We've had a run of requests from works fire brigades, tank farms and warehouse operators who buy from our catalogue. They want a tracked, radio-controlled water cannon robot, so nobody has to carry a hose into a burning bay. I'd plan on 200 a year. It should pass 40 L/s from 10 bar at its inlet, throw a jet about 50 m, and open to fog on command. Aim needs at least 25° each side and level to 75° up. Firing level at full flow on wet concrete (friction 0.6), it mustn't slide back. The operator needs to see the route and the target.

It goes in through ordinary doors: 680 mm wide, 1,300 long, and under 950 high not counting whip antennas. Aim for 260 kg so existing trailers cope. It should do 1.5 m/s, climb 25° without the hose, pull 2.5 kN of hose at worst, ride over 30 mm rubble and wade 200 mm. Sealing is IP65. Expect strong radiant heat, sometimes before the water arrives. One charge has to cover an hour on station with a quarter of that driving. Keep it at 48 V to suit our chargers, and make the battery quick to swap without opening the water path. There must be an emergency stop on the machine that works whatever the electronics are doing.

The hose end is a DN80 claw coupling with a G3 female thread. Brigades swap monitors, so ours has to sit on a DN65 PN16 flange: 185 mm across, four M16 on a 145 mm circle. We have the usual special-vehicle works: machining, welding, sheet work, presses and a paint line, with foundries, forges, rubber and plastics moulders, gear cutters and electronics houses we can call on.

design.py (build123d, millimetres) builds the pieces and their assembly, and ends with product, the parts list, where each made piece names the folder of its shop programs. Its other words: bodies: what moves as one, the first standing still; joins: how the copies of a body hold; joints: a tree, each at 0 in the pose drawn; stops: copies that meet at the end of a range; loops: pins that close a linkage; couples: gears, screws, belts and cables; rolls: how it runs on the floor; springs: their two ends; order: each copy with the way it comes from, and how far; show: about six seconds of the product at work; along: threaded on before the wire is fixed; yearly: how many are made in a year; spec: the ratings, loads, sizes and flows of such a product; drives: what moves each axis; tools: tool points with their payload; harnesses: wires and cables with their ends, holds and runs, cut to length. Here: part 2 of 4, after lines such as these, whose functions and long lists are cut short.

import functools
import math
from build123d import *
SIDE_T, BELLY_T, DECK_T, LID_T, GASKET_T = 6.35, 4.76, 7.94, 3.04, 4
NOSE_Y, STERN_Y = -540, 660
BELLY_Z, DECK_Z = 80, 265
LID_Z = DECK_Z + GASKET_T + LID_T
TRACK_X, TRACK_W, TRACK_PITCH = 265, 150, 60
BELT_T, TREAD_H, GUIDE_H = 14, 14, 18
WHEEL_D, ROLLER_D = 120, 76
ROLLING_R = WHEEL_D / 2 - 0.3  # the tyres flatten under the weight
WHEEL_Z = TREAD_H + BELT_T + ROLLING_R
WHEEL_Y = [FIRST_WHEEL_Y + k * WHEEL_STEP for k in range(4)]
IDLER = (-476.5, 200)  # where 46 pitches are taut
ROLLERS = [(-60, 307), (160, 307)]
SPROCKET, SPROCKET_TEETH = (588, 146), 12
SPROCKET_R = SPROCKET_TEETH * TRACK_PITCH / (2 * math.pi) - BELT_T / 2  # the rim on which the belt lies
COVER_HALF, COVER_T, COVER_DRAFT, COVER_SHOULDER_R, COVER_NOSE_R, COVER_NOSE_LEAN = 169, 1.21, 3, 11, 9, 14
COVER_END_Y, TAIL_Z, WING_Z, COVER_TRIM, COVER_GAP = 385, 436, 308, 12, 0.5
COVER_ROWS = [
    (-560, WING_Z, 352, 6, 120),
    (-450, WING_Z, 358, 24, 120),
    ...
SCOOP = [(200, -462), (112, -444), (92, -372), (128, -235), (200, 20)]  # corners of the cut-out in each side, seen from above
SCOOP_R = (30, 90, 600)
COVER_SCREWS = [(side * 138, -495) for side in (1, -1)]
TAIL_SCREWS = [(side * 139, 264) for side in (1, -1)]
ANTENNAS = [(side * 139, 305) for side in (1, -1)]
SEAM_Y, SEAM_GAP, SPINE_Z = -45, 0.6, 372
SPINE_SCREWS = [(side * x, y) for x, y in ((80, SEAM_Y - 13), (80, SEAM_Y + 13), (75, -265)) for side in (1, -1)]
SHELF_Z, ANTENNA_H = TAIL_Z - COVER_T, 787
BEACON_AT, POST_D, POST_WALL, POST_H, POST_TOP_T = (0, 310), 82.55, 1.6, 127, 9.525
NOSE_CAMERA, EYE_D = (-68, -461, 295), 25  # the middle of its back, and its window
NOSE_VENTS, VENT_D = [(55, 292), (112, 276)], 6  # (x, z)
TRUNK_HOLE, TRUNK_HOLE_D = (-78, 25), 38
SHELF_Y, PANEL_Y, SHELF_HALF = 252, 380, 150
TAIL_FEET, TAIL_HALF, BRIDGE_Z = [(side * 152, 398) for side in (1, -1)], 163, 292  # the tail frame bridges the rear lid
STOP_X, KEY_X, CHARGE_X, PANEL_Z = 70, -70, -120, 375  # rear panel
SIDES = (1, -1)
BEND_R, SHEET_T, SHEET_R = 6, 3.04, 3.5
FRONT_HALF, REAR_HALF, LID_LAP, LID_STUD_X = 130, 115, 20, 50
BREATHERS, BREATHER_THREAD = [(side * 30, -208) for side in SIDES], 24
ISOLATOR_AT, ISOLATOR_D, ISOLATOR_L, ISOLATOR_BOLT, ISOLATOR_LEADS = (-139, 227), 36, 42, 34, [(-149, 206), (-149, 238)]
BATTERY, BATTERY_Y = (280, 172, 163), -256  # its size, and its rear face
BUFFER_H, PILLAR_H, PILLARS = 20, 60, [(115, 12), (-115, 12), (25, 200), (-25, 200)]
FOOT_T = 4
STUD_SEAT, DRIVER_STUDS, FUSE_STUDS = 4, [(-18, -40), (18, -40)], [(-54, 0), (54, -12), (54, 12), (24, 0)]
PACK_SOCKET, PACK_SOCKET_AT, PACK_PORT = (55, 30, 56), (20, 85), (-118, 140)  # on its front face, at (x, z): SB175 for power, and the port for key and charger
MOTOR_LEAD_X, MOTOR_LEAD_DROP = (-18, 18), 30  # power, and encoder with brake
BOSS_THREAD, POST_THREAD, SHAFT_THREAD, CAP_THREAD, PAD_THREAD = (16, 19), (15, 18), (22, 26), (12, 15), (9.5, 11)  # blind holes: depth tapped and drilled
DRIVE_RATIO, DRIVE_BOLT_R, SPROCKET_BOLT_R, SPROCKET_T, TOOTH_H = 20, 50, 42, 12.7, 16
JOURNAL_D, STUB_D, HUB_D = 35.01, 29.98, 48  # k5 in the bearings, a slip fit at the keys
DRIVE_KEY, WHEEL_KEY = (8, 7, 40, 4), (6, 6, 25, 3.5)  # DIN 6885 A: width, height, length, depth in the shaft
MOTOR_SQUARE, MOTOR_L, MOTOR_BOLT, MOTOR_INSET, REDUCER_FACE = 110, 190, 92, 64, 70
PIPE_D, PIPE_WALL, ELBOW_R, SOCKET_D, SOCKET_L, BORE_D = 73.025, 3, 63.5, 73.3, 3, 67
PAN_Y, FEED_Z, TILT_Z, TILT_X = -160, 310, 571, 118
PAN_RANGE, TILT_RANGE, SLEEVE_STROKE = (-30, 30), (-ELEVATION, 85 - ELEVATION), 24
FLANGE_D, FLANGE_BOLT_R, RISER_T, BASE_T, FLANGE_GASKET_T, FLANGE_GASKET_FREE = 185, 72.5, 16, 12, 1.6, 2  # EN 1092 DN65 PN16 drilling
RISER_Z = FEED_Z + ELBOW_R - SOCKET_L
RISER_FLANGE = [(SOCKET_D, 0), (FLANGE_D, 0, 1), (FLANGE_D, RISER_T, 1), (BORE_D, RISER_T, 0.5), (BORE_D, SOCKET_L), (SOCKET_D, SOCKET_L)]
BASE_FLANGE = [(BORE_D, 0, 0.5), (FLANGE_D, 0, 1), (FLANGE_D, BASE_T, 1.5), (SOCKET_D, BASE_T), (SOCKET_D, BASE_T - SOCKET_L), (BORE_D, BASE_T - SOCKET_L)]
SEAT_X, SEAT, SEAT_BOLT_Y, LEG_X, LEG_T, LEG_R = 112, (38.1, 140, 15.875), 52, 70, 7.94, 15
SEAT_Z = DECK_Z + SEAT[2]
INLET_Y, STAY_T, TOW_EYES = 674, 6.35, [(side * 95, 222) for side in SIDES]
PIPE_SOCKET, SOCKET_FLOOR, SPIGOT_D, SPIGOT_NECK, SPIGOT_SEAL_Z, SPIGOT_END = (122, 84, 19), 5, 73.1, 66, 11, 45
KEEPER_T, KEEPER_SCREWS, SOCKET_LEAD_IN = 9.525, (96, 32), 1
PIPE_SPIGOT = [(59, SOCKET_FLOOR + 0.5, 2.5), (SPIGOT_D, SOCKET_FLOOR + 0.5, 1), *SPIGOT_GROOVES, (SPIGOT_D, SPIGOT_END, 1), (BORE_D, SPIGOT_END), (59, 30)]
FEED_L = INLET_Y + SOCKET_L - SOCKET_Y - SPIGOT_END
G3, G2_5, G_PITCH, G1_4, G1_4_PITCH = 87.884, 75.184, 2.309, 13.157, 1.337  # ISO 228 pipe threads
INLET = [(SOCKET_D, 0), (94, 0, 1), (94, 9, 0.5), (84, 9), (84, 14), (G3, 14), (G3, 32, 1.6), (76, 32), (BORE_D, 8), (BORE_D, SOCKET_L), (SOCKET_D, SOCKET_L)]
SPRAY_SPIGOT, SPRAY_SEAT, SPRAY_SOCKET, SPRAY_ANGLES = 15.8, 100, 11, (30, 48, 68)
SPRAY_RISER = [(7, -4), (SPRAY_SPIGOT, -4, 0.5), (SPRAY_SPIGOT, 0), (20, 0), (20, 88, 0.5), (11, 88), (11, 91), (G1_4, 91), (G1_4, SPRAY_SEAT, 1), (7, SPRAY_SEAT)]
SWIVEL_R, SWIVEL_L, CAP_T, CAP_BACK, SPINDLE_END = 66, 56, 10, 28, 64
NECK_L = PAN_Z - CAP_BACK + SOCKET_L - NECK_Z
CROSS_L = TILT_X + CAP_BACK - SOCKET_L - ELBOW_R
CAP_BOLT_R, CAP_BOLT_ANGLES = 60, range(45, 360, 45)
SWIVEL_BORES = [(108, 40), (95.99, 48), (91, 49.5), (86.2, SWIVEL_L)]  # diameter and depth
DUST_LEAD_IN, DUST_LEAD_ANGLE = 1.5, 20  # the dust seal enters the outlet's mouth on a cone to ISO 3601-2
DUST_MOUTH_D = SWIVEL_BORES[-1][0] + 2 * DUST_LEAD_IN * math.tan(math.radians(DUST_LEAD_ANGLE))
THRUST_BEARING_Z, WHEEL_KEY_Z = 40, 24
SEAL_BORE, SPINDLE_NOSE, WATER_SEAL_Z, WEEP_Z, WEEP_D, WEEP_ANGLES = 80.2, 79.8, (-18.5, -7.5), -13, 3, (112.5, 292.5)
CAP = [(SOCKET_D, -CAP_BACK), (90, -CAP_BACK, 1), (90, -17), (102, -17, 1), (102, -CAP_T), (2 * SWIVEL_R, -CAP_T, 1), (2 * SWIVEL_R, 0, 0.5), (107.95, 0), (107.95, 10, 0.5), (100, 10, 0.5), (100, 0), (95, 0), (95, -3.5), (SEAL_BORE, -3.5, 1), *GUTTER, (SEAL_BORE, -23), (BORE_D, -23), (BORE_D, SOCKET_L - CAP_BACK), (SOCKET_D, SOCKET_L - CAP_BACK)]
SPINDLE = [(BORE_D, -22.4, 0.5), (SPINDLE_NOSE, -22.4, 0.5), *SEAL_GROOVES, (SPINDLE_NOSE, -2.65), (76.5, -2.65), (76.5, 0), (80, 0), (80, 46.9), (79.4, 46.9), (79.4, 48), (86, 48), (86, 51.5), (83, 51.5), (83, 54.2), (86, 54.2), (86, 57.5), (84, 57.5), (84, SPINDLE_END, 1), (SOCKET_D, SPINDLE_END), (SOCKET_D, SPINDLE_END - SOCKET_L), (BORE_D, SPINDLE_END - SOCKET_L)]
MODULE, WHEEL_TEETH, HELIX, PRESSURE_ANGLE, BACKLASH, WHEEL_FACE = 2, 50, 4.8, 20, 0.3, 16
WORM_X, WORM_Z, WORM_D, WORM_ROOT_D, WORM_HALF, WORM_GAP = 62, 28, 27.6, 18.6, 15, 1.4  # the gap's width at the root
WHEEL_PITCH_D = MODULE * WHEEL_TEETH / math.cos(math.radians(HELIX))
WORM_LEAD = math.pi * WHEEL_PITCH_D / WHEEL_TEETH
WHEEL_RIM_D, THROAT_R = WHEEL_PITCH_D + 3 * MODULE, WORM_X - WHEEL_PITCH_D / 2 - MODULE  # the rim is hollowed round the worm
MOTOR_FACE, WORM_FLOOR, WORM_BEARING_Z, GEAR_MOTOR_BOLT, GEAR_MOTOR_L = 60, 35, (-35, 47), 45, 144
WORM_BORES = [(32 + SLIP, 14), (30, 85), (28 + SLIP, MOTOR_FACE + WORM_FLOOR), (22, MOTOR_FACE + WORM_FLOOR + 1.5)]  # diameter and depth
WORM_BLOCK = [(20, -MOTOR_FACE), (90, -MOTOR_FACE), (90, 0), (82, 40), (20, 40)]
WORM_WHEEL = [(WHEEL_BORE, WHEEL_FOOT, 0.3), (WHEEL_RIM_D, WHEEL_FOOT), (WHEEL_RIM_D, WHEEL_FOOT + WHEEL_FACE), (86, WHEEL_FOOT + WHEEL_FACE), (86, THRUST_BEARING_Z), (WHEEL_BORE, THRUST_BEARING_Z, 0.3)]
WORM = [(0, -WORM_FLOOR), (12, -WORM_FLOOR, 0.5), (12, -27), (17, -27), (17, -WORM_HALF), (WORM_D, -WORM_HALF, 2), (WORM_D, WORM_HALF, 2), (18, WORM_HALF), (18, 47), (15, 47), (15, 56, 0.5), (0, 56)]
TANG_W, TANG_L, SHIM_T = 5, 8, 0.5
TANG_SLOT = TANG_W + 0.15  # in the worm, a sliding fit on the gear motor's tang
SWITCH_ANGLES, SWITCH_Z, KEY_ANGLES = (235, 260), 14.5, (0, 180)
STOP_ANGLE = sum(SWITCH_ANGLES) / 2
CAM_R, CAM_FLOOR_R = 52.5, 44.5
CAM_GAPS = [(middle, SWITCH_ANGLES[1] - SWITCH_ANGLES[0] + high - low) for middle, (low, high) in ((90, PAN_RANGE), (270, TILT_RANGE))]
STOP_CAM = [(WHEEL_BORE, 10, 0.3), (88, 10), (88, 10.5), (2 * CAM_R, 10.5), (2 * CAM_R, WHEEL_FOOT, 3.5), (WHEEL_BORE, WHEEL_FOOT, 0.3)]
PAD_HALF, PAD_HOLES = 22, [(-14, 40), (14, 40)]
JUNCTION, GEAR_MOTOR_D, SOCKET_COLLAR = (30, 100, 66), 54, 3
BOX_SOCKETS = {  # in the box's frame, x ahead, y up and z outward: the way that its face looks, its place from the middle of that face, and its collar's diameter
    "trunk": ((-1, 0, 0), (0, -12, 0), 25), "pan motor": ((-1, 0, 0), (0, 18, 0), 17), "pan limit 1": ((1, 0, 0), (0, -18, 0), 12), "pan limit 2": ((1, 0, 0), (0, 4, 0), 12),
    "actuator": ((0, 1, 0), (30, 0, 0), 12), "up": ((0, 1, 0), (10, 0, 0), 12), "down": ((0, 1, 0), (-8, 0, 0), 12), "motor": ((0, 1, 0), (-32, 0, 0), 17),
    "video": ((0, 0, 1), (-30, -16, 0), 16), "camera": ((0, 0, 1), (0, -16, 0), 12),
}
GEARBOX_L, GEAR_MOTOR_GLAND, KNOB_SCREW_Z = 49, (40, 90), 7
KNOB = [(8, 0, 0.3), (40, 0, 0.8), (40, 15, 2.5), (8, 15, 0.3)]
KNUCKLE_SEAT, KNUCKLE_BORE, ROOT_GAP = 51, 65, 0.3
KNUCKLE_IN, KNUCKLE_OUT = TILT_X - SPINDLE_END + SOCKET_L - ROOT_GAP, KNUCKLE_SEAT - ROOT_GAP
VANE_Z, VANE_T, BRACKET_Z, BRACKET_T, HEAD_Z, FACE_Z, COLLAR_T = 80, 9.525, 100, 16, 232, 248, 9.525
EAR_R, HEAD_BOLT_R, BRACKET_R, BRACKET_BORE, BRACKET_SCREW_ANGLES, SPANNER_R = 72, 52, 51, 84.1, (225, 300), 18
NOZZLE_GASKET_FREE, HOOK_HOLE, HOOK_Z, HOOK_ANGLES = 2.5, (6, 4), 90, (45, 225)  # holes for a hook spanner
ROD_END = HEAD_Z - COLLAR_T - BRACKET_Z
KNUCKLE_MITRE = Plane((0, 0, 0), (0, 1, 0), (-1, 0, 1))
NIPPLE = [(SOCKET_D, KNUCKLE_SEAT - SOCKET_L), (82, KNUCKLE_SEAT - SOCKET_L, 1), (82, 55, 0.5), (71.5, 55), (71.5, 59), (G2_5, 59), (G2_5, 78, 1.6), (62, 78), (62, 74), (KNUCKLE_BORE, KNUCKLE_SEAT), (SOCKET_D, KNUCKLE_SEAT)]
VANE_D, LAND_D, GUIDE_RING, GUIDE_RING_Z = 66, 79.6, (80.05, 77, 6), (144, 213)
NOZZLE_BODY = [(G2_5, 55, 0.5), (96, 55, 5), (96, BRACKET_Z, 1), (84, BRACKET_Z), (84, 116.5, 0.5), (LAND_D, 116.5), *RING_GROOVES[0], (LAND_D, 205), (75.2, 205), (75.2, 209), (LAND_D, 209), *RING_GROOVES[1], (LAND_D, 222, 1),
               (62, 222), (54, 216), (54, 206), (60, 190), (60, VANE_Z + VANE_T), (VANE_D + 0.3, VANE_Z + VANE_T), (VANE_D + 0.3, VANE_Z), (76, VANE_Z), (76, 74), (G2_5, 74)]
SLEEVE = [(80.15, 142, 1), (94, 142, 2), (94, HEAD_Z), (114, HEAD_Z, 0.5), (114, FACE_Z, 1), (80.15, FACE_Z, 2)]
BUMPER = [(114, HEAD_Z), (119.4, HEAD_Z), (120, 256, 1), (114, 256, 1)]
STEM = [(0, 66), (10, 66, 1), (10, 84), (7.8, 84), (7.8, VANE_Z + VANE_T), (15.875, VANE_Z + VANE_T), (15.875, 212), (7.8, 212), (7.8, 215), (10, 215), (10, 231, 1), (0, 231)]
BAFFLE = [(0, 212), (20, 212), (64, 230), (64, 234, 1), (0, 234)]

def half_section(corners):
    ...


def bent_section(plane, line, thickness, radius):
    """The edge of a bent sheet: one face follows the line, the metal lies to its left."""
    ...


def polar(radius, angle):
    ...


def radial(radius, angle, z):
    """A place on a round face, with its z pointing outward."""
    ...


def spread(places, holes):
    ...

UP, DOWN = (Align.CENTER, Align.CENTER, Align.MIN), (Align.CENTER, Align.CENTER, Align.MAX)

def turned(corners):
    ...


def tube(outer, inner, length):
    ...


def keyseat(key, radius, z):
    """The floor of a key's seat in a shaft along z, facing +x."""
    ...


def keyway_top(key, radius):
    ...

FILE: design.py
def make_sprocket():
    with BuildPart() as sprocket:
        with BuildSketch() as flat:
            Circle(SPROCKET_R)
            with PolarLocations(SPROCKET_R, SPROCKET_TEETH):
                Polygon((-3, -15), (TOOTH_H, -5.5), (TOOTH_H, 5.5), (-3, 15), align=None)
            fillet(flat.vertices(), 3)
            Circle(HUB_D / 2 + 0.1, mode=Mode.SUBTRACT)
            with PolarLocations(SPROCKET_BOLT_R, 6):
                Circle(4.5, mode=Mode.SUBTRACT)
            with PolarLocations(76, 6, 30):
                Circle(19, mode=Mode.SUBTRACT)  # mud falls through
        extrude(amount=SPROCKET_T)
    return sprocket.part


def make_end_plate():
    return tube(48, 11, SIDE_T)


def make_reducer_case():
    face = Plane((REDUCER_FACE, 0, -MOTOR_INSET), (0, 1, 0), (1, 0, 0))
    with BuildPart() as case:
        with BuildSketch(Plane.XY.offset(-SIDE_T)) as flat:
            with Locations((REDUCER_FACE, 0)):
                Rectangle(REDUCER_FACE + 61, MOTOR_SQUARE, align=(Align.MAX, Align.CENTER))
            fillet(flat.vertices().group_by(Axis.X)[0], 28)
        extrude(amount=SIDE_T - MOTOR_INSET - MOTOR_SQUARE / 2)
        Hole(40.05, 11)
        Hole(22.6, 105.2)
        with Locations((0, 0, -MOTOR_INSET)):
            Cylinder(26.1, 60.2, mode=Mode.SUBTRACT)
        with PolarLocations(DRIVE_BOLT_R, 6):
            Hole(4, SIDE_T + 20)
        with Locations(face):
            Hole(47.55, 4)
            Hole(15.1, REDUCER_FACE)
            with Locations((0, 0, -20)):
                Cylinder(19.1, 20.2, mode=Mode.SUBTRACT)
            with GridLocations(MOTOR_BOLT, MOTOR_BOLT, 2, 2):
                Hole(4, 16)
    return case.part


def make_reducer_output():
    with BuildPart() as sleeve:
        revolve(half_section([(30, -105), (45, -105), (45, -94), (52, -94), (52, -34), (45, -34), (45, -11), (30, -11, 0.5)]), Axis.Z)
        Box(keyway_top(DRIVE_KEY, 15), DRIVE_KEY[0], 105, align=(Align.MIN, Align.CENTER, Align.MAX), mode=Mode.SUBTRACT)
    return sleeve.part


def make_reducer_input():
    with BuildPart() as sleeve:
        revolve(half_section([(0, -43), (30, -43), (30, -30), (38, -30), (38, -10), (30, -10), (30, -5), (19, -5, 0.5), (19, -38), (0, -38)]), Axis.Z)
        Box(12.3, 6, 38, align=(Align.MIN, Align.CENTER, Align.MAX), mode=Mode.SUBTRACT)
    return sleeve.part


def make_drive_motor():
    """Flange at z = 0; stator, brake and encoder hood follow along +z."""
    with BuildPart() as motor:
        with BuildSketch():
            RectangleRounded(MOTOR_SQUARE, MOTOR_SQUARE, 6)
        extrude(amount=12)
        with BuildSketch() as frame:
            Rectangle(MOTOR_SQUARE - 2, MOTOR_SQUARE - 2)
            chamfer(frame.vertices(), 28)
        extrude(amount=MOTOR_L)
        Cylinder(47.5, 3, align=DOWN)
        Hole(9.6, 60.2)
        with GridLocations(MOTOR_BOLT, MOTOR_BOLT, 2, 2):
            Hole(4.5)
        with Locations(*[(x, -MOTOR_LEAD_DROP, MOTOR_L) for x in MOTOR_LEAD_X]):
            Cylinder(9, 3, align=UP)
    return motor.part


def make_drive_rotor():
    with BuildPart() as rotor:
        revolve(half_section([(0, -36), (19, -36, 0.5), (19, 60), (0, 60)]), Axis.Z)
        extrude(keyseat((6, 6, 25, 3.5), 9.5, -21), 6)
    return rotor.part


# ---------------------------------------------------------------- Track
def track_wheels():
    """Centre and radius of all that the belt's inside lies on, anticlockwise seen from +x."""
    road = [((y, WHEEL_Z), ROLLING_R) for y in (WHEEL_Y[0], WHEEL_Y[-1])]
    return [*road, (SPROCKET, SPROCKET_R), *((at, ROLLER_D / 2) for at in ROLLERS[::-1]), (IDLER, WHEEL_D / 2)]


def track_edges(out):
    """The loop at a distance outside the belt's inner face, starting where it runs onto the sprocket."""
    wheels = [(Vector(at), r + out) for at, r in track_wheels()]
    wheels = wheels[2:] + wheels[:2]
    pairs = list(zip(wheels, wheels[1:] + wheels[:1]))
    leave = [math.atan2((b - a).Y, (b - a).X) - math.acos((ra - rb) / (b - a).length) for (a, ra), (b, rb) in pairs]
    edges = []
    for k, ((a, ra), (b, rb)) in enumerate(pairs):
        wrap = (leave[k] - leave[k - 1]) % (2 * math.pi)
        ways = [Vector(math.cos(leave[k] - wrap * f), math.sin(leave[k] - wrap * f)) for f in (1, 0.5, 0)]
        edges += [Edge.make_three_point_arc(*(a + w * ra for w in ways)), Edge.make_line(a + ways[2] * ra, b + ways[2] * rb)]
    return edges


def track_stations(phase):
    """A frame on the cords at each pitch: x across the track, z out of the loop."""
    edges = track_edges(BELT_T / 2)
    length = sum(e.length for e in edges)
    links, frames = round(length / TRACK_PITCH), []
    for k in range(links):
        s, i = (k + phase) * length / links, 0
        while s > edges[i].length:
            s, i = s - edges[i].length, i + 1
        at, way = edges[i] @ (s / edges[i].length), edges[i] % (s / edges[i].length)
        frames.append(Location(Plane((0, at.X, at.Y), (1, 0, 0), (0, way.Y, -way.X))))
    return frames


def make_track():
    """Rubber over steel cords and cross bars: staggered tread blocks, guide horns and a window for each tooth."""
    with BuildPart() as block:
        with BuildSketch(Plane.XY.offset(BELT_T / 2 - 4)):
            with Locations((43, 0)):
                Rectangle(62, 40)
        with BuildSketch(Plane.XY.offset(BELT_T / 2 + TREAD_H)):
            with Locations((43, 0)):
                Rectangle(54, 26)
        loft()
    with BuildPart() as horn:
        with BuildSketch(Plane.YZ):
            Polygon((-15, -4), (-7, -BELT_T / 2 - GUIDE_H), (7, -BELT_T / 2 - GUIDE_H), (15, -4), align=None)
        extrude(amount=5, both=True)
    with BuildPart() as track:
        with BuildSketch(Plane.YZ):
            add(Face(Wire(track_edges(BELT_T))))
            add(Face(Wire(track_edges(0))), mode=Mode.SUBTRACT)
        extrude(amount=TRACK_W / 2, both=True)
        treads = [at * block.part for at in track_stations(0.35)] + [at * Rot(0, 0, 180) * block.part for at in track_stations(0.65)]
        add(treads + [at * Pos(x, 0, 0) * horn.part for at in track_stations(0.5) for x in (-17, 17)])
        with Locations(*track_stations(0)):
            Box(22, 32, BELT_T + 8, mode=Mode.SUBTRACT)
        split(bisect_by=Plane.XY)  # the treads lie flat on the floor
    return track.part


# ---------------------------------------------------------------- Cover
def cover_row(y):
    """The cover's sizes at y, on curves through the rows that never overshoot them."""
    rows = COVER_ROWS
    rates = [[(v - u) / (b[0] - a[0]) for u, v in zip(a, b)] for a, b in zip(rows, rows[1:])]
    slopes = [rates[0], *([2 * p * q / (p + q) if p * q > 0 else 0 for p, q in zip(a, b)] for a, b in zip(rates, rates[1:])), rates[-1]]
    k = min(max(sum(r[0] <= y for r in rows) - 1, 0), len(rows) - 2)
    h = rows[k + 1][0] - rows[k][0]
    t = (y - rows[k][0]) / h
    blend = (1 + 2 * t) * (1 - t) ** 2, t * t * (3 - 2 * t), t * (1 - t) ** 2 * h, t * t * (t - 1) * h
    return [sum(w * v for w, v in zip(blend, values)) for values in zip(rows[k], rows[k + 1], slopes[k], slopes[k + 1])][1:]


def cover_height(x, y, wall=0):
    """The height of the cover's top, or of the face that lies a wall beneath it."""
    def outside(u, v):
        shoulder, spine, top, foot = cover_row(v)
        rise = min(max((foot - abs(u)) / (foot - top), 0), 1)
        return shoulder + (spine - shoulder) * (1 - math.cos(math.pi * rise)) / 2

    u, v = x, y
    for _ in range(5):
        normal = Vector(outside(u - 0.5, v) - outside(u + 0.5, v), outside(u, v - 0.5) - outside(u, v + 0.5), 1).normalized()
        u, v = x + wall * normal.X, y + wall * normal.Y
    return outside(u, v) - wall * normal.Z


def cover_section(y, wall, base):
    draft, r = math.radians(COVER_DRAFT), COVER_SHOULDER_R - wall
    half = COVER_HALF - wall
    z = cover_height(half, y, wall) - r
    x = half - (z - DECK_Z) * math.tan(draft) - r / math.cos(draft)
    top = [(u, y, cover_height(u, y, wall)) for u in (x * k / 14 for k in range(-13, 14))]
    edges = [Edge.make_spline([(-x, y, z + r), *top, (x, y, z + r)], [(x / 14, 0, 0)] * 2, parameters=list(range(29)), scale=False)]
    foot = half + (DECK_Z - base) * math.tan(draft)
    for side in (1, -1):
        arc = [(side * (x + r * math.cos(a)), y, z + r * math.sin(a)) for a in (math.pi / 2, math.pi / 4, draft)]
        edges += [Edge.make_three_point_arc(*arc), Edge.make_line(arc[-1], (side * foot, y, base))]
    return Wire([*edges, Edge.make_line((foot, y, base), (-foot, y, base))])


@functools.cache
def cover_body(wall, base):
    """The cover's outer body, or with a wall the room inside it, from the height base up."""
    lean = math.radians(COVER_NOSE_LEAN)
    nose = Plane((0, NOSE_Y + 1, DECK_Z), (1, 0, 0), (0, math.cos(lean), -math.sin(lean))).offset(wall)
    with BuildPart() as body:
        add(Solid.make_loft([cover_section(y, wall, base) for y in range(COVER_ROWS[0][0], COVER_ROWS[-1][0] + 1, 15)]))
        split(bisect_by=nose)
        front = body.faces().sort_by(Axis.Y)[0]
        fillet([e for e in front.edges() if e.center().Z > base + 1], COVER_NOSE_R - wall)
    return body.part


def scoop_outline(side):
    with BuildSketch() as scoop:
        Polygon(*[(side * x, y) for x, y in SCOOP][::-side], align=None)
        for (x, y), r in zip(SCOOP[1:], SCOOP_R):
            fillet(scoop.vertices().sort_by_distance((side * x, y, 0))[0], r)
    return scoop.sketch


def cover_shell(front, rear):
    """The cover between two values of y."""
    outer, room = cover_body(0, DECK_Z + COVER_GAP), cover_body(COVER_T, DECK_Z - COVER_TRIM)
    with BuildPart() as cover:
        add(outer)
        add(room, mode=Mode.SUBTRACT)
        for side in SIDES:
            extrude(scoop_outline(side), TAIL_Z, dir=(0, 0, 1), mode=Mode.SUBTRACT)
        with Locations((0, (front + rear) / 2)):
            Box(3 * COVER_HALF, rear - front, 2 * TAIL_Z, align=UP, mode=Mode.INTERSECT)
        with BuildSketch():
            for at, diameter in cover_holes(front, rear):
                with Locations(at):
                    Circle(diameter / 2)
        extrude(amount=2 * TAIL_Z, mode=Mode.SUBTRACT)
    return cover.part


def make_nose_cover():
    shell = cover_shell(NOSE_Y, PAN_Y - SEAM_GAP / 2)
    with BuildPart() as cover:
        add(shell)
        with Locations((NOSE_CAMERA[0], NOSE_Y, NOSE_CAMERA[2])):
            Cylinder(EYE_D / 2, 40, rotation=(90, 0, 0), mode=Mode.SUBTRACT)
        with Locations(*[(x, NOSE_Y, z) for x, z in NOSE_VENTS]):
            Cylinder(VENT_D / 2, 40, rotation=(90, 0, 0), mode=Mode.SUBTRACT)
    return cover.part


def make_waist_cover():
    return cover_shell(PAN_Y + SEAM_GAP / 2, SEAM_Y - SEAM_GAP / 2)


def make_tail_cover():
    return cover_shell(SEAM_Y + SEAM_GAP / 2, COVER_END_Y)


def cover_holes(front, rear):
    screws = [(at, 6) for at in COVER_SCREWS + SPINE_SCREWS + TAIL_SCREWS]
    holes = [((0, PAN_Y), FLANGE_D + 5), (TRUNK_HOLE, TRUNK_HOLE_D), (BEACON_AT, 90), *((at, 23) for at in ANTENNAS), *screws]
    return [(at, diameter) for at, diameter in holes if front - diameter / 2 < at[1] < rear + diameter / 2]


def make_tail_frame():
    """A shelf under the cover's tail, and the rear panel, which has an arch for the pipe and stands on the deck each side of the rear lid."""
    top, face = SHELF_Z - SHEET_T, PANEL_Y - SHEET_T
    edge = [(TAIL_HALF, DECK_Z), (TAIL_HALF, FEED_Z), (SHELF_HALF, PANEL_Z), (SHELF_HALF, TAIL_Z)]
    with BuildPart() as frame:
        extrude(bent_section(Plane.YZ, [(SHELF_Y, top), (face, top), (face, DECK_Z), (TAIL_FEET[0][1] + 12, DECK_Z)], SHEET_T, SHEET_R), TAIL_HALF, both=True)
        with BuildSketch(Plane.XZ):
            Polygon(*edge, *((-x, z) for x, z in edge[::-1]), align=None)
        extrude(amount=-STERN_Y, mode=Mode.INTERSECT)
        with BuildSketch(Plane.XZ.offset(-face)):
            with Locations((0, DECK_Z)):
                SlotCenterToCenter(2 * (FEED_Z - DECK_Z), PIPE_D + 7, rotation=90)
                RectangleRounded(2 * (REAR_HALF + LID_LAP + 4), 2 * (BRIDGE_Z - DECK_Z), 5)
            with Locations((STOP_X, PANEL_Z), (KEY_X, PANEL_Z), (CHARGE_X, PANEL_Z)):
                Circle(11.15)  # IEC 60947-5-1, 22 mm
        extrude(amount=-50, mode=Mode.SUBTRACT)
        for places, radius in ((TAIL_FEET, 3.9), (TAIL_SCREWS, 3.5), (ANTENNAS, 5.25), ([BEACON_AT], 30)):
            with Locations(*[(*at, TAIL_Z) for at in places]):
                Hole(radius)
    return frame.part


def make_camera_bracket():
    high = NOSE_CAMERA[2] - LID_Z
    with BuildPart() as bracket:
        extrude(bent_section(Plane.YZ, [(0, high + 14), (0, 0), (24, 0)], SHEET_T, SHEET_R), 14, both=True)
        fillet(bracket.edges().filter_by(Axis.Y).group_by(Axis.Z)[-1], 10)
        with Locations(Plane.XZ * Pos(0, high)):
            Hole(8.2)
    return bracket.part


def make_post_tube():
    return tube(POST_D, POST_D - 2 * POST_WALL, POST_H - POST_TOP_T)


def make_post_top():
    return tube(POST_D, 20, POST_TOP_T)


def make_beacon_base():
    """Stud, base, the thread for the lens, and the column of LEDs."""
    return turned([(10, -12), (20, -12, 1), (20, 0), (70, 0), (70, 18, 1), (63, 18), (63, 25, 0.5), (30, 25), (30, 58, 2), (0, 58), (0, -2), (10, -2)])


def make_beacon_lens():
    with BuildPart() as lens:
        with Locations((0, 0, 18)):
            Cone(34, 32, 60, align=UP)
        fillet(lens.edges().sort_by(Axis.Z)[-1], 28)
        offset(amount=-3, openings=lens.faces().sort_by(Axis.Z)[0])
        Cylinder(31.5, 26, align=UP, mode=Mode.SUBTRACT)
    return lens.part


def make_antenna():
    """Stud with its socket, base, spring, and a whip with two loading coils."""
    rod = [(0, -12), (10, -12, 0.5), (10, 0), (20, 0), (20, 10, 2), (12, 14), (11, 100), (6, 110), (6, 195), (11, 200), (11, 250), (4, 255), (4, 495), (10, 500), (10, 545), (3, 550), (3, ANTENNA_H - 12), (6, ANTENNA_H - 12), (6, ANTENNA_H, 1), (0, ANTENNA_H)]
    return turned(rod)


def make_camera():
    return turned([(0, -16), (16, -16, 1), (16, 0), (30, 0, 2), (30, 60, 1), (24, 60), (24, 57), (12, 57), (10, 58.5), (0, 58.5)])


# ---------------------------------------------------------------- Feed pipe
def pipe_bend(angle):
    """It starts at the origin along +z and turns toward +x."""
    with BuildPart() as bend:
        with BuildSketch():
            Circle(PIPE_D / 2)
            Circle(PIPE_D / 2 - PIPE_WALL, mode=Mode.SUBTRACT)
        revolve(axis=Axis((ELBOW_R, 0, 0), (0, 1, 0)), revolution_arc=angle)
    return bend.part


def make_feed_pipe():
    return tube(PIPE_D, PIPE_D - 2 * PIPE_WALL, FEED_L)


def make_base_neck():
    return tube(PIPE_D, PIPE_D - 2 * PIPE_WALL, NECK_L)


def make_cross_pipe():
    with BuildPart() as pipe:
        Cylinder(PIPE_D / 2, CROSS_L, align=UP)
        Hole(PIPE_D / 2 - PIPE_WALL)
        with Locations(radial(PIPE_D / 2, 90, CROSS_L / 2)):
            Hole(SPRAY_SPIGOT / 2 + 0.1, 2 * PIPE_WALL)
    return pipe.part


def make_spray_riser():
    return turned(SPRAY_RISER)


def make_spray_head():
    """The jet from its orifice strikes an umbrella on two legs, which turns it down; short and long teeth round the rim turn a third each further."""
    drops = [math.tan(math.radians(angle)) for angle in SPRAY_ANGLES]
    crown = 49
    root = crown - 3 * drops[0]
    with BuildPart() as head:
        with BuildSketch():
            RegularPolygon(11, 6, major_radius=False)
            Circle(G1_4 / 2, mode=Mode.SUBTRACT)
        extrude(amount=SPRAY_SOCKET)
        revolve(half_section([(8, SPRAY_SOCKET), (21, SPRAY_SOCKET), (28, 18), (28, 32), (10, 38), (10, 40), (3, 40), (3, 37), (8, 33)]), Axis.Z)
        with Locations((0, 0, 42)), PolarLocations(9, 2):
            Box(3, 2, 16)
        revolve(half_section([(0, 43), (6, 47.5), (12, crown), (18, crown), (28, crown - 5 * drops[0]), (28, 54, 3), (0, 54)]), Axis.Z)
        for first, drop in zip((10, 30), drops[1:]):
            tooth = half_section([(24, root + 1), (24, root), (29, root - 2.5 * drop), (30, root - 2.5 * drop), (30, root + 1)])
            for angle in range(first, 360, 60):
                revolve(tooth.rotate(Axis.Z, angle), Axis.Z, 18)
    return head.part


def socket_outline():
    with BuildSketch() as outline:
        RectangleRounded(*PIPE_SOCKET[:2], 16)
    return outline.sketch


def make_pipe_socket():
    with BuildPart() as socket:
        extrude(socket_outline(), PIPE_SOCKET[2])
        Hole(BORE_D / 2)
        Hole(SOCKET_D / 2, SOCKET_L)
        with Locations((0, 0, PIPE_SOCKET[2])):
            CounterSinkHole(SOCKET_D / 2, SOCKET_D / 2 + SOCKET_LEAD_IN, PIPE_SOCKET[2] - SOCKET_FLOOR, 90)
            with GridLocations(*KEEPER_SCREWS, 2, 2):
                Hole(4)
    return socket.part


def make_pipe_spigot():
    return turned(PIPE_SPIGOT)


def make_pipe_keeper():
    with BuildPart() as keeper:
        with BuildSketch() as flat:
            with Locations((PIPE_SOCKET[0] / 2, 0)):
                Rectangle(38, 56, align=(Align.MAX, Align.CENTER))
            fillet(flat.vertices().group_by(Axis.X)[-1], 6)
            Circle(SPIGOT_NECK / 2 + 0.3, mode=Mode.SUBTRACT)
            with GridLocations(*KEEPER_SCREWS, 2, 2):
                Circle(4.5, mode=Mode.SUBTRACT)
        extrude(amount=KEEPER_T)
    return keeper.part


def make_inlet():
    return turned(INLET)

def make_riser_flange():
    with BuildPart() as flange:
        revolve(half_section(RISER_FLANGE), Axis.Z)
        with PolarLocations(FLANGE_BOLT_R, 4, 45):
            Hole(8)
    return flange.part


def make_base_flange():
    with BuildPart() as flange:
        revolve(half_section(BASE_FLANGE), Axis.Z)
        with PolarLocations(FLANGE_BOLT_R, 4, 45):
            Hole(9)
    return flange.part


def make_riser_leg():
    high, half = RISER_Z - SEAT_Z, SEAT[1] / 2
    with BuildPart() as leg:
        extrude(bent_section(Plane.XZ, [(LEG_X, high), (LEG_X, 0), (SEAT_X + 16, 0)], LEG_T, LEG_R), half, both=True)
        with BuildSketch(Plane.YZ):
            Polygon((-half, 0), (half, 0), (half, 25), (44, high), (-44, high), (-half, 25), align=None)
        extrude(amount=2 * SEAT_X, mode=Mode.INTERSECT)
        with BuildSketch():
            with Locations((SEAT_X, SEAT_BOLT_Y), (SEAT_X, -SEAT_BOLT_Y)):
                SlotOverall(16, 11, rotation=90)  # takes up the welded pipe's length
        extrude(amount=LEG_T, mode=Mode.SUBTRACT)
    return leg.part


def make_pipe_stay():
    x, z = TOW_EYES[0]
    with BuildPart() as stay:
        with BuildSketch(Plane.XZ) as flat:
            Polygon((-x - 20, z - 20), (x + 20, z - 20), (x + 20, z + 25), (38, FEED_Z + 52), (-38, FEED_Z + 52), (-x - 20, z + 25), align=None)
            fillet(flat.vertices(), 15)
            with Locations((0, FEED_Z)):
                Circle(SOCKET_D / 2, mode=Mode.SUBTRACT)
            with Locations(*TOW_EYES):
                Circle(6.5, mode=Mode.SUBTRACT)
        extrude(amount=-STAY_T)
    return stay.part


def make_hose_coupling():
    """DN80 claw coupling to GB 12514, with a G3 female thread and its seat."""
    with BuildPart() as coupling:
        revolve(half_section([(G3, 0), (102, 0, 1), (102, 16), (126, 20), (126, 34, 2), (76, 34), (76, 20), (G3, 20)]), Axis.Z)
        claw = half_section([(104, 34), (114, 34), (114, 43), (122, 43), (122, 49, 1), (104, 49)])
        for angle in (-20, 160):
            revolve(claw.rotate(Axis.Z, angle), Axis.Z, 40)
    return coupling.part


# ---------------------------------------------------------------- Swivels
def swivel_outline():
    with BuildSketch() as outline:
        Circle(SWIVEL_R)
        Polygon(*WORM_BLOCK, align=None)
        Polygon((-SWIVEL_R - 1, -PAD_HALF), polar(SWIVEL_R - 0.5, 215), polar(SWIVEL_R - 0.5, 145), (-SWIVEL_R - 1, PAD_HALF), align=None)
        fillet([outline.vertices().sort_by_distance(near)[0] for near in ((52, WORM_BLOCK[3][1]), (27, -MOTOR_FACE))], 11)
        fillet(outline.vertices().sort_by_distance(WORM_BLOCK[2])[0], 20)
    return outline.sketch


def make_swivel_housing():
    face = Plane((WORM_X, -MOTOR_FACE, WORM_Z), (1, 0, 0), (0, -1, 0))
    with BuildPart() as housing:
        extrude(swivel_outline(), SWIVEL_L)
        for diameter, depth in SWIVEL_BORES:
            Hole(diameter / 2, depth)
        with Locations((0, 0, SWIVEL_L)):
            Cone(SWIVEL_BORES[-1][0] / 2, DUST_MOUTH_D / 2, DUST_LEAD_IN, align=DOWN, mode=Mode.SUBTRACT)
        with Locations(*[polar(CAP_BOLT_R, angle) for angle in CAP_BOLT_ANGLES]):
            Hole(3, CAP_THREAD[0])
            Hole(2.5, CAP_THREAD[1])
        with Locations(face):
            for diameter, depth in WORM_BORES:
                Hole(diameter / 2, depth)
            for (seat, _), mouth in zip(WORM_BORES[::2], (0, WORM_BORES[1][1])):
                with Locations((0, 0, -mouth)):
                    Cone(seat / 2 - 0.5, seat / 2 + 0.5, 1, align=DOWN, mode=Mode.SUBTRACT)  # lead-in
            with GridLocations(GEAR_MOTOR_BOLT, GEAR_MOTOR_BOLT, 2, 2):
                Hole(2.5, PAD_THREAD[0])
                Hole(2.1, PAD_THREAD[1])
        with Locations(*[Plane((-SWIVEL_R - 1, y, z), (0, 1, 0), (-1, 0, 0)) for y, z in PAD_HOLES]):
            Hole(2.5, PAD_THREAD[0])
            Hole(2.1, PAD_THREAD[1])
        with Locations(*[radial(SWIVEL_R, angle, SWITCH_Z) for angle in SWITCH_ANGLES]):
            Hole(4, 15)
        with Locations(radial(SWIVEL_R, STOP_ANGLE, SWITCH_Z)):
            Hole(5, 15)
    return housing.part


def make_swivel_cap():
    with BuildPart() as cap:
        revolve(half_section(CAP), Axis.Z)
        with Locations(*[polar(CAP_BOLT_R, angle) for angle in CAP_BOLT_ANGLES]):
            Hole(3.3)
        with Locations(*[radial(SEAL_BORE / 2, angle, WEEP_Z) for angle in WEEP_ANGLES]):
            Hole(WEEP_D / 2, 15)
    return cap.part


def make_spindle():
    with BuildPart() as spindle:
        revolve(half_section(SPINDLE), Axis.Z)
        for angle in KEY_ANGLES:
            extrude(keyseat(WHEEL_KEY, 40, WHEEL_KEY_Z).rotate(Axis.Z, angle), WHEEL_KEY[1], mode=Mode.SUBTRACT)
    return spindle.part


def throat_rise(z):
    """How far the hob, and with it the teeth, stand further out at z from the wheel's middle plane."""
    hob = THROAT_R + 2.25 * MODULE
    return hob - math.sqrt(hob ** 2 - z ** 2)


def wheel_gap(z):
    """The gap beside the tooth on +x, at z from the wheel's middle plane."""
    pitch, rise = WHEEL_PITCH_D / 2, throat_rise(z)
    slant = math.atan(math.tan(math.radians(PRESSURE_ANGLE)) / math.cos(math.radians(HELIX)))
    radii = [pitch + rise + MODULE * f for f in (-1.25, 0, 1.3)]
    rolls = [math.acos(pitch * math.cos(slant) / r) for r in radii]
    width = WORM_LEAD / 2 + BACKLASH - 2 * rise * math.tan(slant)
    halves = [math.degrees(width / WHEEL_PITCH_D - math.tan(slant) + slant + math.tan(a) - a) for a in rolls]
    middle = 180 / WHEEL_TEETH + math.degrees(z * math.tan(math.radians(HELIX)) / pitch)
    near, far = ([polar(r, middle + side * half) for r, half in zip(radii, halves)] for side in (-1, 1))
    with BuildSketch(Plane.XY.offset(WORM_Z + z)) as gap:
        with BuildLine():
            ThreePointArc(*near)
            Line(near[-1], far[-1])
            ThreePointArc(*far[::-1])
            Line(far[0], near[0])
        make_face()
    return gap.sketch


def make_worm_wheel():
    """Throated: its teeth wrap 85 degrees of the worm, and bear on it along lines."""
    gap = loft([wheel_gap(k * (WHEEL_FACE + 0.4) / 6) for k in range(-3, 4)])
    with BuildPart() as wheel:
        revolve(half_section(WORM_WHEEL), Axis.Z)
        with Locations((0, 0, WORM_Z)):
            Torus(WORM_X, THROAT_R, mode=Mode.SUBTRACT)
        with PolarLocations(0, WHEEL_TEETH):
            add(gap, mode=Mode.SUBTRACT)
        Box(2 * keyway_top(WHEEL_KEY, 40), WHEEL_KEY[0], SWIVEL_L, align=UP, mode=Mode.SUBTRACT)
    return wheel.part


def cam_outline():
    """The cam's gaps, in a disc a little larger than the cam."""
    with BuildSketch() as outline:
        Circle(CAM_R + 3)
        for middle, width in CAM_GAPS:
            Polygon((0, 0), *(polar(2 * CAM_R, middle + k * width / 2) for k in (-1, 0, 1)), align=None, mode=Mode.SUBTRACT)
        Circle(CAM_FLOOR_R)
        for radius, corner in ((CAM_FLOOR_R, 5.2), (CAM_R + 3, 2)):
            fillet([outline.vertices().sort_by_distance(polar(radius, middle + side * width / 2))[0] for middle, width in CAM_GAPS for side in SIDES], corner)
    return outline.sketch


def make_stop_cam():
    with BuildPart() as cam:
        revolve(half_section(STOP_CAM), Axis.Z)
        extrude(cam_outline(), SWIVEL_L, mode=Mode.INTERSECT)
        Box(2 * keyway_top(WHEEL_KEY, 40), WHEEL_KEY[0], SWIVEL_L, align=UP, mode=Mode.SUBTRACT)
    return cam.part


def make_worm():
    """One right-hand start; at z = 0 the gap faces +x."""
    # The hardened flanks are polished instead of ground
    flare = (WORM_D - WORM_ROOT_D + 1) / 2 * math.tan(math.radians(PRESSURE_ANGLE))
    gap = half_section([(WORM_ROOT_D, -WORM_GAP / 2), (WORM_D + 1, -WORM_GAP / 2 - flare), (WORM_D + 1, WORM_GAP / 2 + flare), (WORM_ROOT_D, WORM_GAP / 2)])
    turn = sweep(gap, Helix(WORM_LEAD, WORM_LEAD, WORM_ROOT_D / 2), is_frenet=True)
    with BuildPart() as worm:
        revolve(half_section(WORM).rotate(Axis.Z, 45), Axis.Z)
        for k in range(-3, 3):
            add(Pos(0, 0, k * WORM_LEAD) * turn, mode=Mode.SUBTRACT)
        with Locations((0, 0, WORM[-1][1])):
            Box(WORM_D, TANG_SLOT, TANG_L, align=DOWN, mode=Mode.SUBTRACT)
    return worm.part


def make_gearbox():
    with BuildPart() as case:
        with BuildSketch():
            RectangleRounded(SWIVEL_L, SWIVEL_L, 5)
        extrude(amount=8)
        inside = [(48, GEARBOX_L), (48, GEARBOX_L - 6), (16.2, GEARBOX_L - 6), (16.2, 30.1), (40.2, 30.1), (40.2, 13.9), (0, 13.9)]
        revolve(half_section([(0, 0), (27, 0), (27, -3.5), (31.93, -3.5, 0.5), (31.93, 0), (GEAR_MOTOR_D, 0), (GEAR_MOTOR_D, GEARBOX_L, 1), *inside]), Axis.Z)
        Hole(6.1)
        with GridLocations(GEAR_MOTOR_BOLT, GEAR_MOTOR_BOLT, 2, 2):
            Hole(2.75)
    return case.part


def make_gearbox_output():
    """The planet carrier and its shaft, which ends in a tang."""
    with BuildPart() as shaft:
        revolve(half_section([(0, -11.5), (12, -11.5, 0.5), (12, 14), (40, 14), (40, 30), (0, 30)]), Axis.Z)
        with Locations((0, TANG_W, -3.5), (0, -TANG_W, -3.5)):
            Box(12, TANG_W, TANG_L, align=DOWN, mode=Mode.SUBTRACT)
    return shaft.part


def make_gear_motor():
    with BuildPart() as motor:
        inside = [(8.2, GEAR_MOTOR_L), (8.2, 130.1), (31, 130.1), (31, 59.9), (8.2, 59.9)]
        revolve(half_section([(8.2, GEARBOX_L - 6), (48, GEARBOX_L - 6, 0.5), (48, GEARBOX_L), (GEAR_MOTOR_D, GEARBOX_L, 1), (GEAR_MOTOR_D, GEAR_MOTOR_L, 1), *inside]), Axis.Z)
        with Locations(radial(24, 0, GEAR_MOTOR_GLAND[1])):
            Cylinder(7, GEAR_MOTOR_GLAND[0] - 24, align=UP)
    return motor.part


def make_gear_motor_rotor():
    return turned([(0, 31), (8, 31, 0.5), (8, 60), (30, 60), (30, 130), (7.98, 130), (7.98, GEAR_MOTOR_L + 15, 0.5), (0, GEAR_MOTOR_L + 15)])


def make_knob():
    with BuildPart() as knob:
        revolve(half_section(KNOB), Axis.Z)
        with Locations(radial(20, 0, KNOB_SCREW_Z)):
            Hole(2, 20)
            Hole(2.25, 7)
    return knob.part


def make_limit_switch():
    with BuildPart() as switch:
        revolve(half_section([(0, -12.5), (8, -12.5, 0.5), (8, 10, 1), (0, 10)]), Axis.Z)
        with BuildSketch():
            RegularPolygon(6, 6, major_radius=False)
        extrude(amount=3)
    return switch.part


def box_socket(name):
    """The middle of a socket's mouth in the box's frame, with z pointing out."""
    deep, long, high = JUNCTION
    out, at, _ = BOX_SOCKETS[name]
    face = Vector(out[0] * long, out[1] * high, (out[2] + 1) * deep) / 2
    return Location(Plane(face + Vector(at) + Vector(out) * SOCKET_COLLAR, z_dir=out))


def make_junction_box():
    """Its back lies on z = 0, with x along the hull and y up. Four screws hold its lid."""
    deep, long, high = JUNCTION
    with BuildPart() as box:
        Box(long, high, deep, align=UP)
        fillet(box.edges().filter_by(Axis.Z), 5)
        chamfer(box.faces().sort_by(Axis.Z)[-1].edges(), 1)
        with BuildSketch(Plane.XY.offset(deep - 2.3)):
            Rectangle(long + 2, high + 2)
            RectangleRounded(long - 1.6, high - 1.6, 4.2, mode=Mode.SUBTRACT)
        extrude(amount=0.6, mode=Mode.SUBTRACT)
        with Locations((0, 0, deep)), GridLocations(long - 13, high - 13, 2, 2):
            Cylinder(3, 1.8, align=UP)
            Box(4, 0.8, 1.8, align=UP, mode=Mode.SUBTRACT)
        for name, (_, _, collar) in BOX_SOCKETS.items():
            with Locations(box_socket(name)):
                Cylinder(collar / 2, SOCKET_COLLAR, align=DOWN)
        with Locations(*[(y, z - WORM_Z, deep) for y, z in PAD_HOLES]):
            CounterBoreHole(2.75, 5, 7.5)
    return box.part


# ---------------------------------------------------------------- Nozzle
def knuckle_body(diameter, length, short):
    """A ball with one leg along +x and a shorter one along +z."""
    with BuildPart() as body:
        with BuildSketch(Plane.YZ):
            Circle(diameter / 2)
            Rectangle(diameter, length, align=(Align.CENTER, Align.MIN))
            split(bisect_by=Plane.YZ)
        revolve(axis=Axis.Z)
        split(bisect_by=KNUCKLE_MITRE)
        mirror(about=KNUCKLE_MITRE)
        split(bisect_by=Plane.XY.offset(short), keep=Keep.BOTTOM)
    return body.part


def make_knuckle():
    outer, room = knuckle_body(PIPE_D, KNUCKLE_IN, KNUCKLE_OUT), knuckle_body(KNUCKLE_BORE, KNUCKLE_IN + 1, KNUCKLE_OUT + 1)
    with BuildPart() as knuckle:
        add(outer)
        add(room, mode=Mode.SUBTRACT)
    return knuckle.part


def make_nipple():
    return turned(NIPPLE)


def hook_holes():
    return [radial(NOZZLE_BODY[1][0] / 2, angle, HOOK_Z) for angle in HOOK_ANGLES]


def make_nozzle_body():
    with BuildPart() as body:
        revolve(half_section(NOZZLE_BODY), Axis.Z)
        with Locations(*hook_holes()):
            Hole(HOOK_HOLE[0] / 2, HOOK_HOLE[1])
    return body.part


def make_nozzle_gasket():
    return tube(75.5, 61, NOZZLE_GASKET_FREE)


def make_guide_ring():
    outer, inner, width = GUIDE_RING
    with BuildPart() as ring:
        with BuildSketch():
            Circle(outer / 2)
            Circle(inner / 2, mode=Mode.SUBTRACT)
            Rectangle(outer, 2, align=(Align.MIN, Align.CENTER), mode=Mode.SUBTRACT)
        extrude(amount=width)
    return ring.part


def make_flange_gasket():
    with BuildPart() as gasket:
        Cylinder(FLANGE_D / 2 - 1, FLANGE_GASKET_FREE, align=UP)
        Hole(35)
        with PolarLocations(FLANGE_BOLT_R, 4, 45):
            Hole(8.25)
    return gasket.part


def make_vanes():
    with BuildPart() as vanes:
        with BuildSketch() as flat:
            Circle(VANE_D / 2)
            Circle(VANE_D / 2 - 4, mode=Mode.SUBTRACT)
            Circle(11)
            with PolarLocations(20, 4, 45):
                Rectangle(22, 7)
            fillet(flat.vertices().filter_by(lambda v: abs(v.Y) > 1), 2)
        extrude(amount=VANE_T)
        Hole(5.1)
    return vanes.part


def make_stem():
    return turned(STEM)


def make_baffle():
    with BuildPart() as baffle:
        revolve(half_section(BAFFLE), Axis.Z)
        with Locations((0, 0, BAFFLE[-1][1])):
            Hole(5)
            with PolarLocations(SPANNER_R, 2):
                Hole(2.5, 4)  # for a pin spanner
    return baffle.part


def make_sleeve():
    with BuildPart() as sleeve:
        revolve(half_section(SLEEVE), Axis.Z)
        with Locations((0, 0, FACE_Z)), PolarLocations(HEAD_BOLT_R, 4, 45):
            Hole(2.25)
    return sleeve.part


def make_bumper():
    return turned(BUMPER)


def make_tooth_ring():
    with BuildPart() as ring:
        with BuildSketch():
            Circle(56.5)
            Circle(47, mode=Mode.SUBTRACT)
            with PolarLocations(44, 24):
                Polygon((-3.5, -1.5), (4, -3.5), (4, 3.5), (-3.5, 1.5), align=None)
        extrude(amount=SHEET_T)
        with PolarLocations(HEAD_BOLT_R, 4, 45):
            Hole(2.25)
    return ring.part


def eared_ring(radius, ear, angles):
    with BuildSketch() as ring:
        Circle(radius)
        for angle in angles:
            SlotCenterPoint(polar(EAR_R / 2, angle), polar(EAR_R, angle), 2 * ear)
        fillet(ring.vertices().filter_by(lambda v: abs(math.hypot(v.X, v.Y) - radius) < 0.01 and v.X < radius - 1), 8)
    return ring.sketch


def make_sleeve_collar():
    with BuildPart() as collar:
        extrude(eared_ring(60, 10, [90]), COLLAR_T)
        Hole(47.15)
        with Locations((0, EAR_R)):
            Hole(2.75)
        with PolarLocations(HEAD_BOLT_R, 4, 45):
            Hole(2)
    return collar.part


def bracket_outline():
    return eared_ring(BRACKET_R, 14, [90, 180])


def make_nozzle_bracket():
    with BuildPart() as bracket:
        extrude(bracket_outline(), BRACKET_T)
        Hole(BRACKET_BORE / 2)
        with Locations((0, EAR_R), (-EAR_R, 0)):
            Hole(8)
        with Locations(*[radial(BRACKET_R, angle, BRACKET_T / 2) for angle in BRACKET_SCREW_ANGLES]):
            Hole(3, 12)
    return bracket.part


def make_actuator_body():
    return turned([(0, -72), (32, -72, 2), (32, 0, 1), (16, 0), (16, BRACKET_T, 1), (13, BRACKET_T), (13, 96), (8.1, 96), (8.1, 90), (10.1, 90), (10.1, 84 - SLEEVE_STROKE), (0, 84 - SLEEVE_STROKE)])


def make_actuator_rod():
    return turned([(0, 84), (10, 84), (10, 90), (8, 90), (8, ROD_END), (5, ROD_END), (5, ROD_END - 12), (0, ROD_END - 12)])


# ---------------------------------------------------------------- Bought electrics
def unit(size, holes, studs=(), screw=4):
    """A case on a foot plate, with M6 terminal studs on top."""
    with BuildPart() as case:
        Box(*size, align=UP)
        chamfer(case.faces().sort_by(Axis.Z)[-1].edges(), 1.5)
        Box(*(max(size[k], 2 * max(abs(hole[k]) for hole in holes) + 10) for k in (0, 1)), FOOT_T, align=UP)
        with Locations(*holes):
            Hole(screw / 2 + 0.25)
        for at in studs:
            with Locations((*at, size[2])):
                Cylinder(7, STUD_SEAT, align=UP)
                Cylinder(3, STUD_SEAT + 12, align=UP)
    return case.part


def make_battery():
    """A case with its power socket on the front, and a sunk handle near each end, clear of the pan motor."""
    _, length, height = BATTERY
    with BuildPart() as pack:
        Box(*BATTERY, align=UP)
        fillet(pack.edges(), 5)
        with Locations(*[(side * 108, 0, height) for side in SIDES]):
            Box(50, 96, 30, align=DOWN, mode=Mode.SUBTRACT)
            Box(12, 96, 8, align=DOWN)
        with Locations((PACK_SOCKET_AT[0], -length / 2, PACK_SOCKET_AT[1])):
            Box(*PACK_SOCKET, align=(Align.MIN, Align.MAX, Align.CENTER))
    return pack.part


def panel_body(deep, collar):
    """The body of a 22 mm panel fitting, with its contacts behind the thread."""
    return turned([(0, -deep), (19, -deep, 1), (19, -14), (22, -14), (22, 0), (29.5, 0), (29.5, collar, 1.5), (0, collar)])


def make_stop_head():
    with BuildPart() as head:
        revolve(half_section([(0, 11), (22, 11), (22, 20), (40, 22), (40, 39), (0, 39)]), Axis.Z)
        fillet(head.edges().sort_by(Axis.Z)[-1], 7)
    return head.part


def make_key_switch():
    body = panel_body(40, 11)
    with BuildPart() as key:
        add(body)
        with BuildSketch(Plane.YZ):
            with Locations((0, 11)):
                Rectangle(8, 10, align=(Align.CENTER, Align.MIN))
            with Locations((0, 27)):
                RectangleRounded(22, 20, 6)
        extrude(amount=1.2, both=True)
    return key.part


def make_isolator():
    """Its sealed flange lies on z = 0, with the handle above it and two cage terminals in the far end."""
    with BuildPart() as switch:
        with BuildSketch():
            RectangleRounded(ISOLATOR_BOLT + 10, ISOLATOR_BOLT + 10, 5)
        extrude(amount=FOOT_T)
        revolve(half_section([(0, -ISOLATOR_L), (ISOLATOR_D, -ISOLATOR_L, 1), (ISOLATOR_D, 12, 2), (0, 12)]), Axis.Z)
        with BuildSketch(Plane.XY.offset(12)):
            SlotOverall(30, 9)
        extrude(amount=18)
        with GridLocations(ISOLATOR_BOLT, ISOLATOR_BOLT, 2, 2):
            Hole(2.25)
    return switch.part


def make_breather():
    """Thread, hexagon and a hood with six windows; membrane and valve lie under the hood."""
    with BuildPart() as vent:
        revolve(half_section([(19, -9), (BREATHER_THREAD, -9, 0.8), (BREATHER_THREAD, 0), (29, 0), (29, 16, 2), (0, 16), (0, 0), (19, 0)]), Axis.Z)
        with BuildSketch():
            RegularPolygon(15, 6, major_radius=False)
        extrude(amount=5)
        with Locations((0, 0, 9.5)), PolarLocations(14, 6):
            Box(6, 9, 5, mode=Mode.SUBTRACT)
    return vent.part


def make_drain_plug():
    return socketed([(0, -8), (12, -8, 0.8), (12, 0), (17, 0), (17, 4, 0.5), (0, 4)], 6, 4)


def gland(thread, flats, cable):
    with BuildPart() as part:
        revolve(half_section([(0, -7), (thread, -7, 0.8), (thread, 0), (flats - 1, 0), (flats - 1, 20, 3), (0, 20)]), Axis.Z)
        for z in (0, 9):
            with BuildSketch(Plane.XY.offset(z)):
                RegularPolygon(flats / 2, 6, major_radius=False)
            extrude(amount=5)
        Hole(cable / 2)
    return part.part


def make_grommet():
    return turned([(15, -2, 0.4), (25, -2, 0.8), (25, 0), (20, 0), (20, SHEET_T), (22, SHEET_T), (22, SHEET_T + 2, 0.8), (15, SHEET_T + 2, 0.4)])


def make_cover_grommet():
    return turned([(31, -3.2, 0.6), (43, -3.2, 0.8), (43, -1.2), (TRUNK_HOLE_D, -1.2), (TRUNK_HOLE_D, 0.8), (45, 0.8), (45, 3, 1), (31, 3, 0.6)])


def cable_tie(host, bundle):
    """Drawn closed round a pipe on the z axis and a cable at +x."""
    with BuildPart() as tie:
        with BuildSketch() as inside:
            Circle(host / 2)
            with Locations(((host + bundle) / 2, 0)):
                Circle(bundle / 2)
            wrap = math.degrees(math.acos((host - bundle) / (host + bundle)))
            Polygon(polar(host / 2, -wrap), *spread([((host + bundle) / 2, 0)], [polar(bundle / 2, a) for a in (-wrap, wrap)]), polar(host / 2, wrap), align=None)
        extrude(offset(inside.sketch, 1, mode=Mode.PRIVATE), 2.4, both=True)
        extrude(inside.sketch, 2.4, both=True, mode=Mode.SUBTRACT)
        with Locations((-host / 2 - 2.6, 0, 0)):
            Box(5, 7, 8)
    return tie.part


def make_buffer():
    return turned([(0, -6), (6, -6, 0.5), (6, 0), (20, 0), (20, BUFFER_H), (6, BUFFER_H), (6, BUFFER_H - 9), (0, BUFFER_H - 9)])


def standoff(thread, flats, high, stud):
    with BuildPart() as part:
        with BuildSketch():
            RegularPolygon(flats / 2, 6, major_radius=False)
        extrude(amount=high)
        Cylinder(thread / 2, stud, align=DOWN)
        with Locations((0, 0, high)):
            Hole(thread / 2, 2 * thread)
    return part.part


# ---------------------------------------------------------------- Standard parts
SOCKET_HEADS = {3: (5.5, 2.5), 4: (7, 3), 5: (8.5, 4), 6: (10, 5), 8: (13, 6)}  # ISO 4762: head, key
BUTTON_HEADS = {5: (9.5, 2.75, 3), 6: (10.5, 3.3, 4)}  # ISO 7380: head, height, key
HEXAGONS = {6: (10, 4), 8: (13, 5.3), 10: (16, 6.4), 12: (18, 7.5), 16: (24, 10), 22: (27, 6)}  # across flats, head's height
LOCK_NUTS = {6: (5.2, 7), 10: (8.4, 11.4)}  # height of the hexagon, and in all
CIRCLIPS = {15: (14.3, 1, 2.2), 20: (19, 1.2, 2.6), 25: (23.9, 1.2, 3), 30: (28.6, 1.5, 3.5), 80: (76.5, 2.5, 7.4)}  # DIN 471: groove, thickness, width


def socketed(corners, key, top):
    with BuildPart() as screw:
        revolve(half_section(corners), Axis.Z)
        with BuildSketch(Plane.XY.offset(top)):
            RegularPolygon(key / 2, 6, major_radius=False)
        extrude(amount=-0.6 * key, mode=Mode.SUBTRACT)
    return screw.part


@functools.cache
def cap_screw(d, length):
    head, key = SOCKET_HEADS[d]
    return socketed([(0, -length), (d, -length, d / 10), (d, 0), (head, 0), (head, d, d / 10), (0, d)], key, d)


@functools.cache
def button_screw(d, length):
    head, high, key = BUTTON_HEADS[d]
    return socketed([(0, -length), (d, -length, d / 10), (d, 0), (head, 0), (head, 0.5), (0.8 * head, 0.65 * high), (0.5 * head, high), (0, high)], key, high)


@functools.cache
def set_screw(d, length):
    return socketed([(0, -length), (d, -length, d / 6), (d, 0, d / 10), (0, 0)], d / 2, 0)


@functools.cache
def bolt(d, length):
    flats, high = HEXAGONS[d]
    with BuildPart() as part:
        with BuildSketch():
            RegularPolygon(flats / 2, 6, major_radius=False)
        extrude(amount=high)
        revolve(half_section([(0, -length), (d, -length, 0.6), (d, 0), (0, 0)]), Axis.Z)
    return part.part


@functools.cache
def nut(d, high):
    with BuildPart() as part:
        with BuildSketch():
            RegularPolygon(HEXAGONS[d][0] / 2, 6, major_radius=False)
        extrude(amount=high)
        Hole(d / 2)
    return part.part


@functools.cache
def lock_nut(d):
    """ISO 7040, with its nylon collar."""
    high, whole = LOCK_NUTS[d]
    flats = HEXAGONS[d][0]
    with BuildPart() as part:
        with BuildSketch():
            RegularPolygon(flats / 2, 6, major_radius=False)
        extrude(amount=high)
        with Locations((0, 0, high)):
            Cone(0.47 * flats, 0.4 * flats, whole - high, align=UP)
        Hole(d / 2)
    return part.part


def make_weld_stud():
    return turned([(0, 0), (7.5, 0), (7.5, 1, 0.25), (5.3, 1), (5.3, 2), (6, 2), (6, 16, 0.6), (0, 16)])


def make_limit_screw():
    return socketed([(0, -16), (7, -16, 0.3), (7, -11), (10, -11, 1), (10, 0, 1), (0, 0)], 5, 0)


def pin(d, length):
    return turned([(0, 0), (d, 0, 0.5), (d, length, 0.5), (0, length)])


@functools.cache
def circlip(d):
    groove, thick, wide = CIRCLIPS[d]
    with BuildPart() as ring:
        with BuildSketch():
            with Locations((0, 0.2 * wide)):
                Circle(groove / 2 + 0.8 * wide)
            Circle(groove / 2, mode=Mode.SUBTRACT)
            Rectangle(1.3 * wide, d, align=(Align.CENTER, Align.MAX), mode=Mode.SUBTRACT)
        extrude(amount=thick)
    return ring.part


def make_bore_circlip():
    with BuildPart() as ring:
        with BuildSketch():
            Circle(37.5)
            with Locations((0, -1.3)):
                Circle(32.4, mode=Mode.SUBTRACT)
            Rectangle(9.6, 40, align=(Align.CENTER, Align.MAX), mode=Mode.SUBTRACT)
        extrude(amount=2.5)
    return ring.part


def bearing(bore, outside, width, share=0.32):
    """The inner ring, and the outer ring with balls and seals."""
    land = bore + share * (outside - bore)
    return turned([(bore, 0, 0.3), (land, 0), (land, width), (bore, width, 0.3)]), turned([(land + 0.6, 0), (outside, 0, 0.3), (outside, width, 0.3), (land + 0.6, width)])


def o_ring(bore, cord):
    with BuildPart() as ring:
        Torus((bore + cord) / 2, cord / 2)
    return ring.part


def parallel_key(key, radius):
    with BuildPart() as part:
        extrude(keyseat(key, radius, 0), key[1])
    return part.part


def make_shaft_seal():
    return turned([(66, 0), (72.2, 0, 0.8), (72.2, 10, 0.5), (35, 10), (35, 9), (39, 7), (35, 2.5), (38, 0.5), (42, 0.5), (42, 7), (66, 7)])


def make_tow_eye():
    with BuildPart() as eye:
        revolve(half_section([(0, -17), (10, -17, 0.9), (10, 0), (25, 0), (25, 3.6), (6, 8), (0, 8)]), Axis.Z)
        with Locations(Location((0, 0, 23), (90, 0, 0))):
            Torus(17.5, 5)
    return eye.part


# ---------------------------------------------------------------- Places
def frame(origin, x, z):
    return Location(Plane(origin, x, z))


def outward(side, x, at, toward=(1, 0)):
    """A place at (y, z) on one side: z points away from the hull, x along toward."""
    return frame((side * x, *at), (0, *toward), (side, 0, 0))


def point(place, x=0, y=0, z=0):
    return list((place * Pos(x, y, z)).position)


def way(place, x=0, y=0, z=1):
    return list(((place * Pos(x, y, z)).position - place.position).normalized())


def along(z):
    return Pos(0, 0, z)


FLIP = Rot(180, 0, 0)
STATIONS = [(side, k) for side in SIDES for k in range(4)]
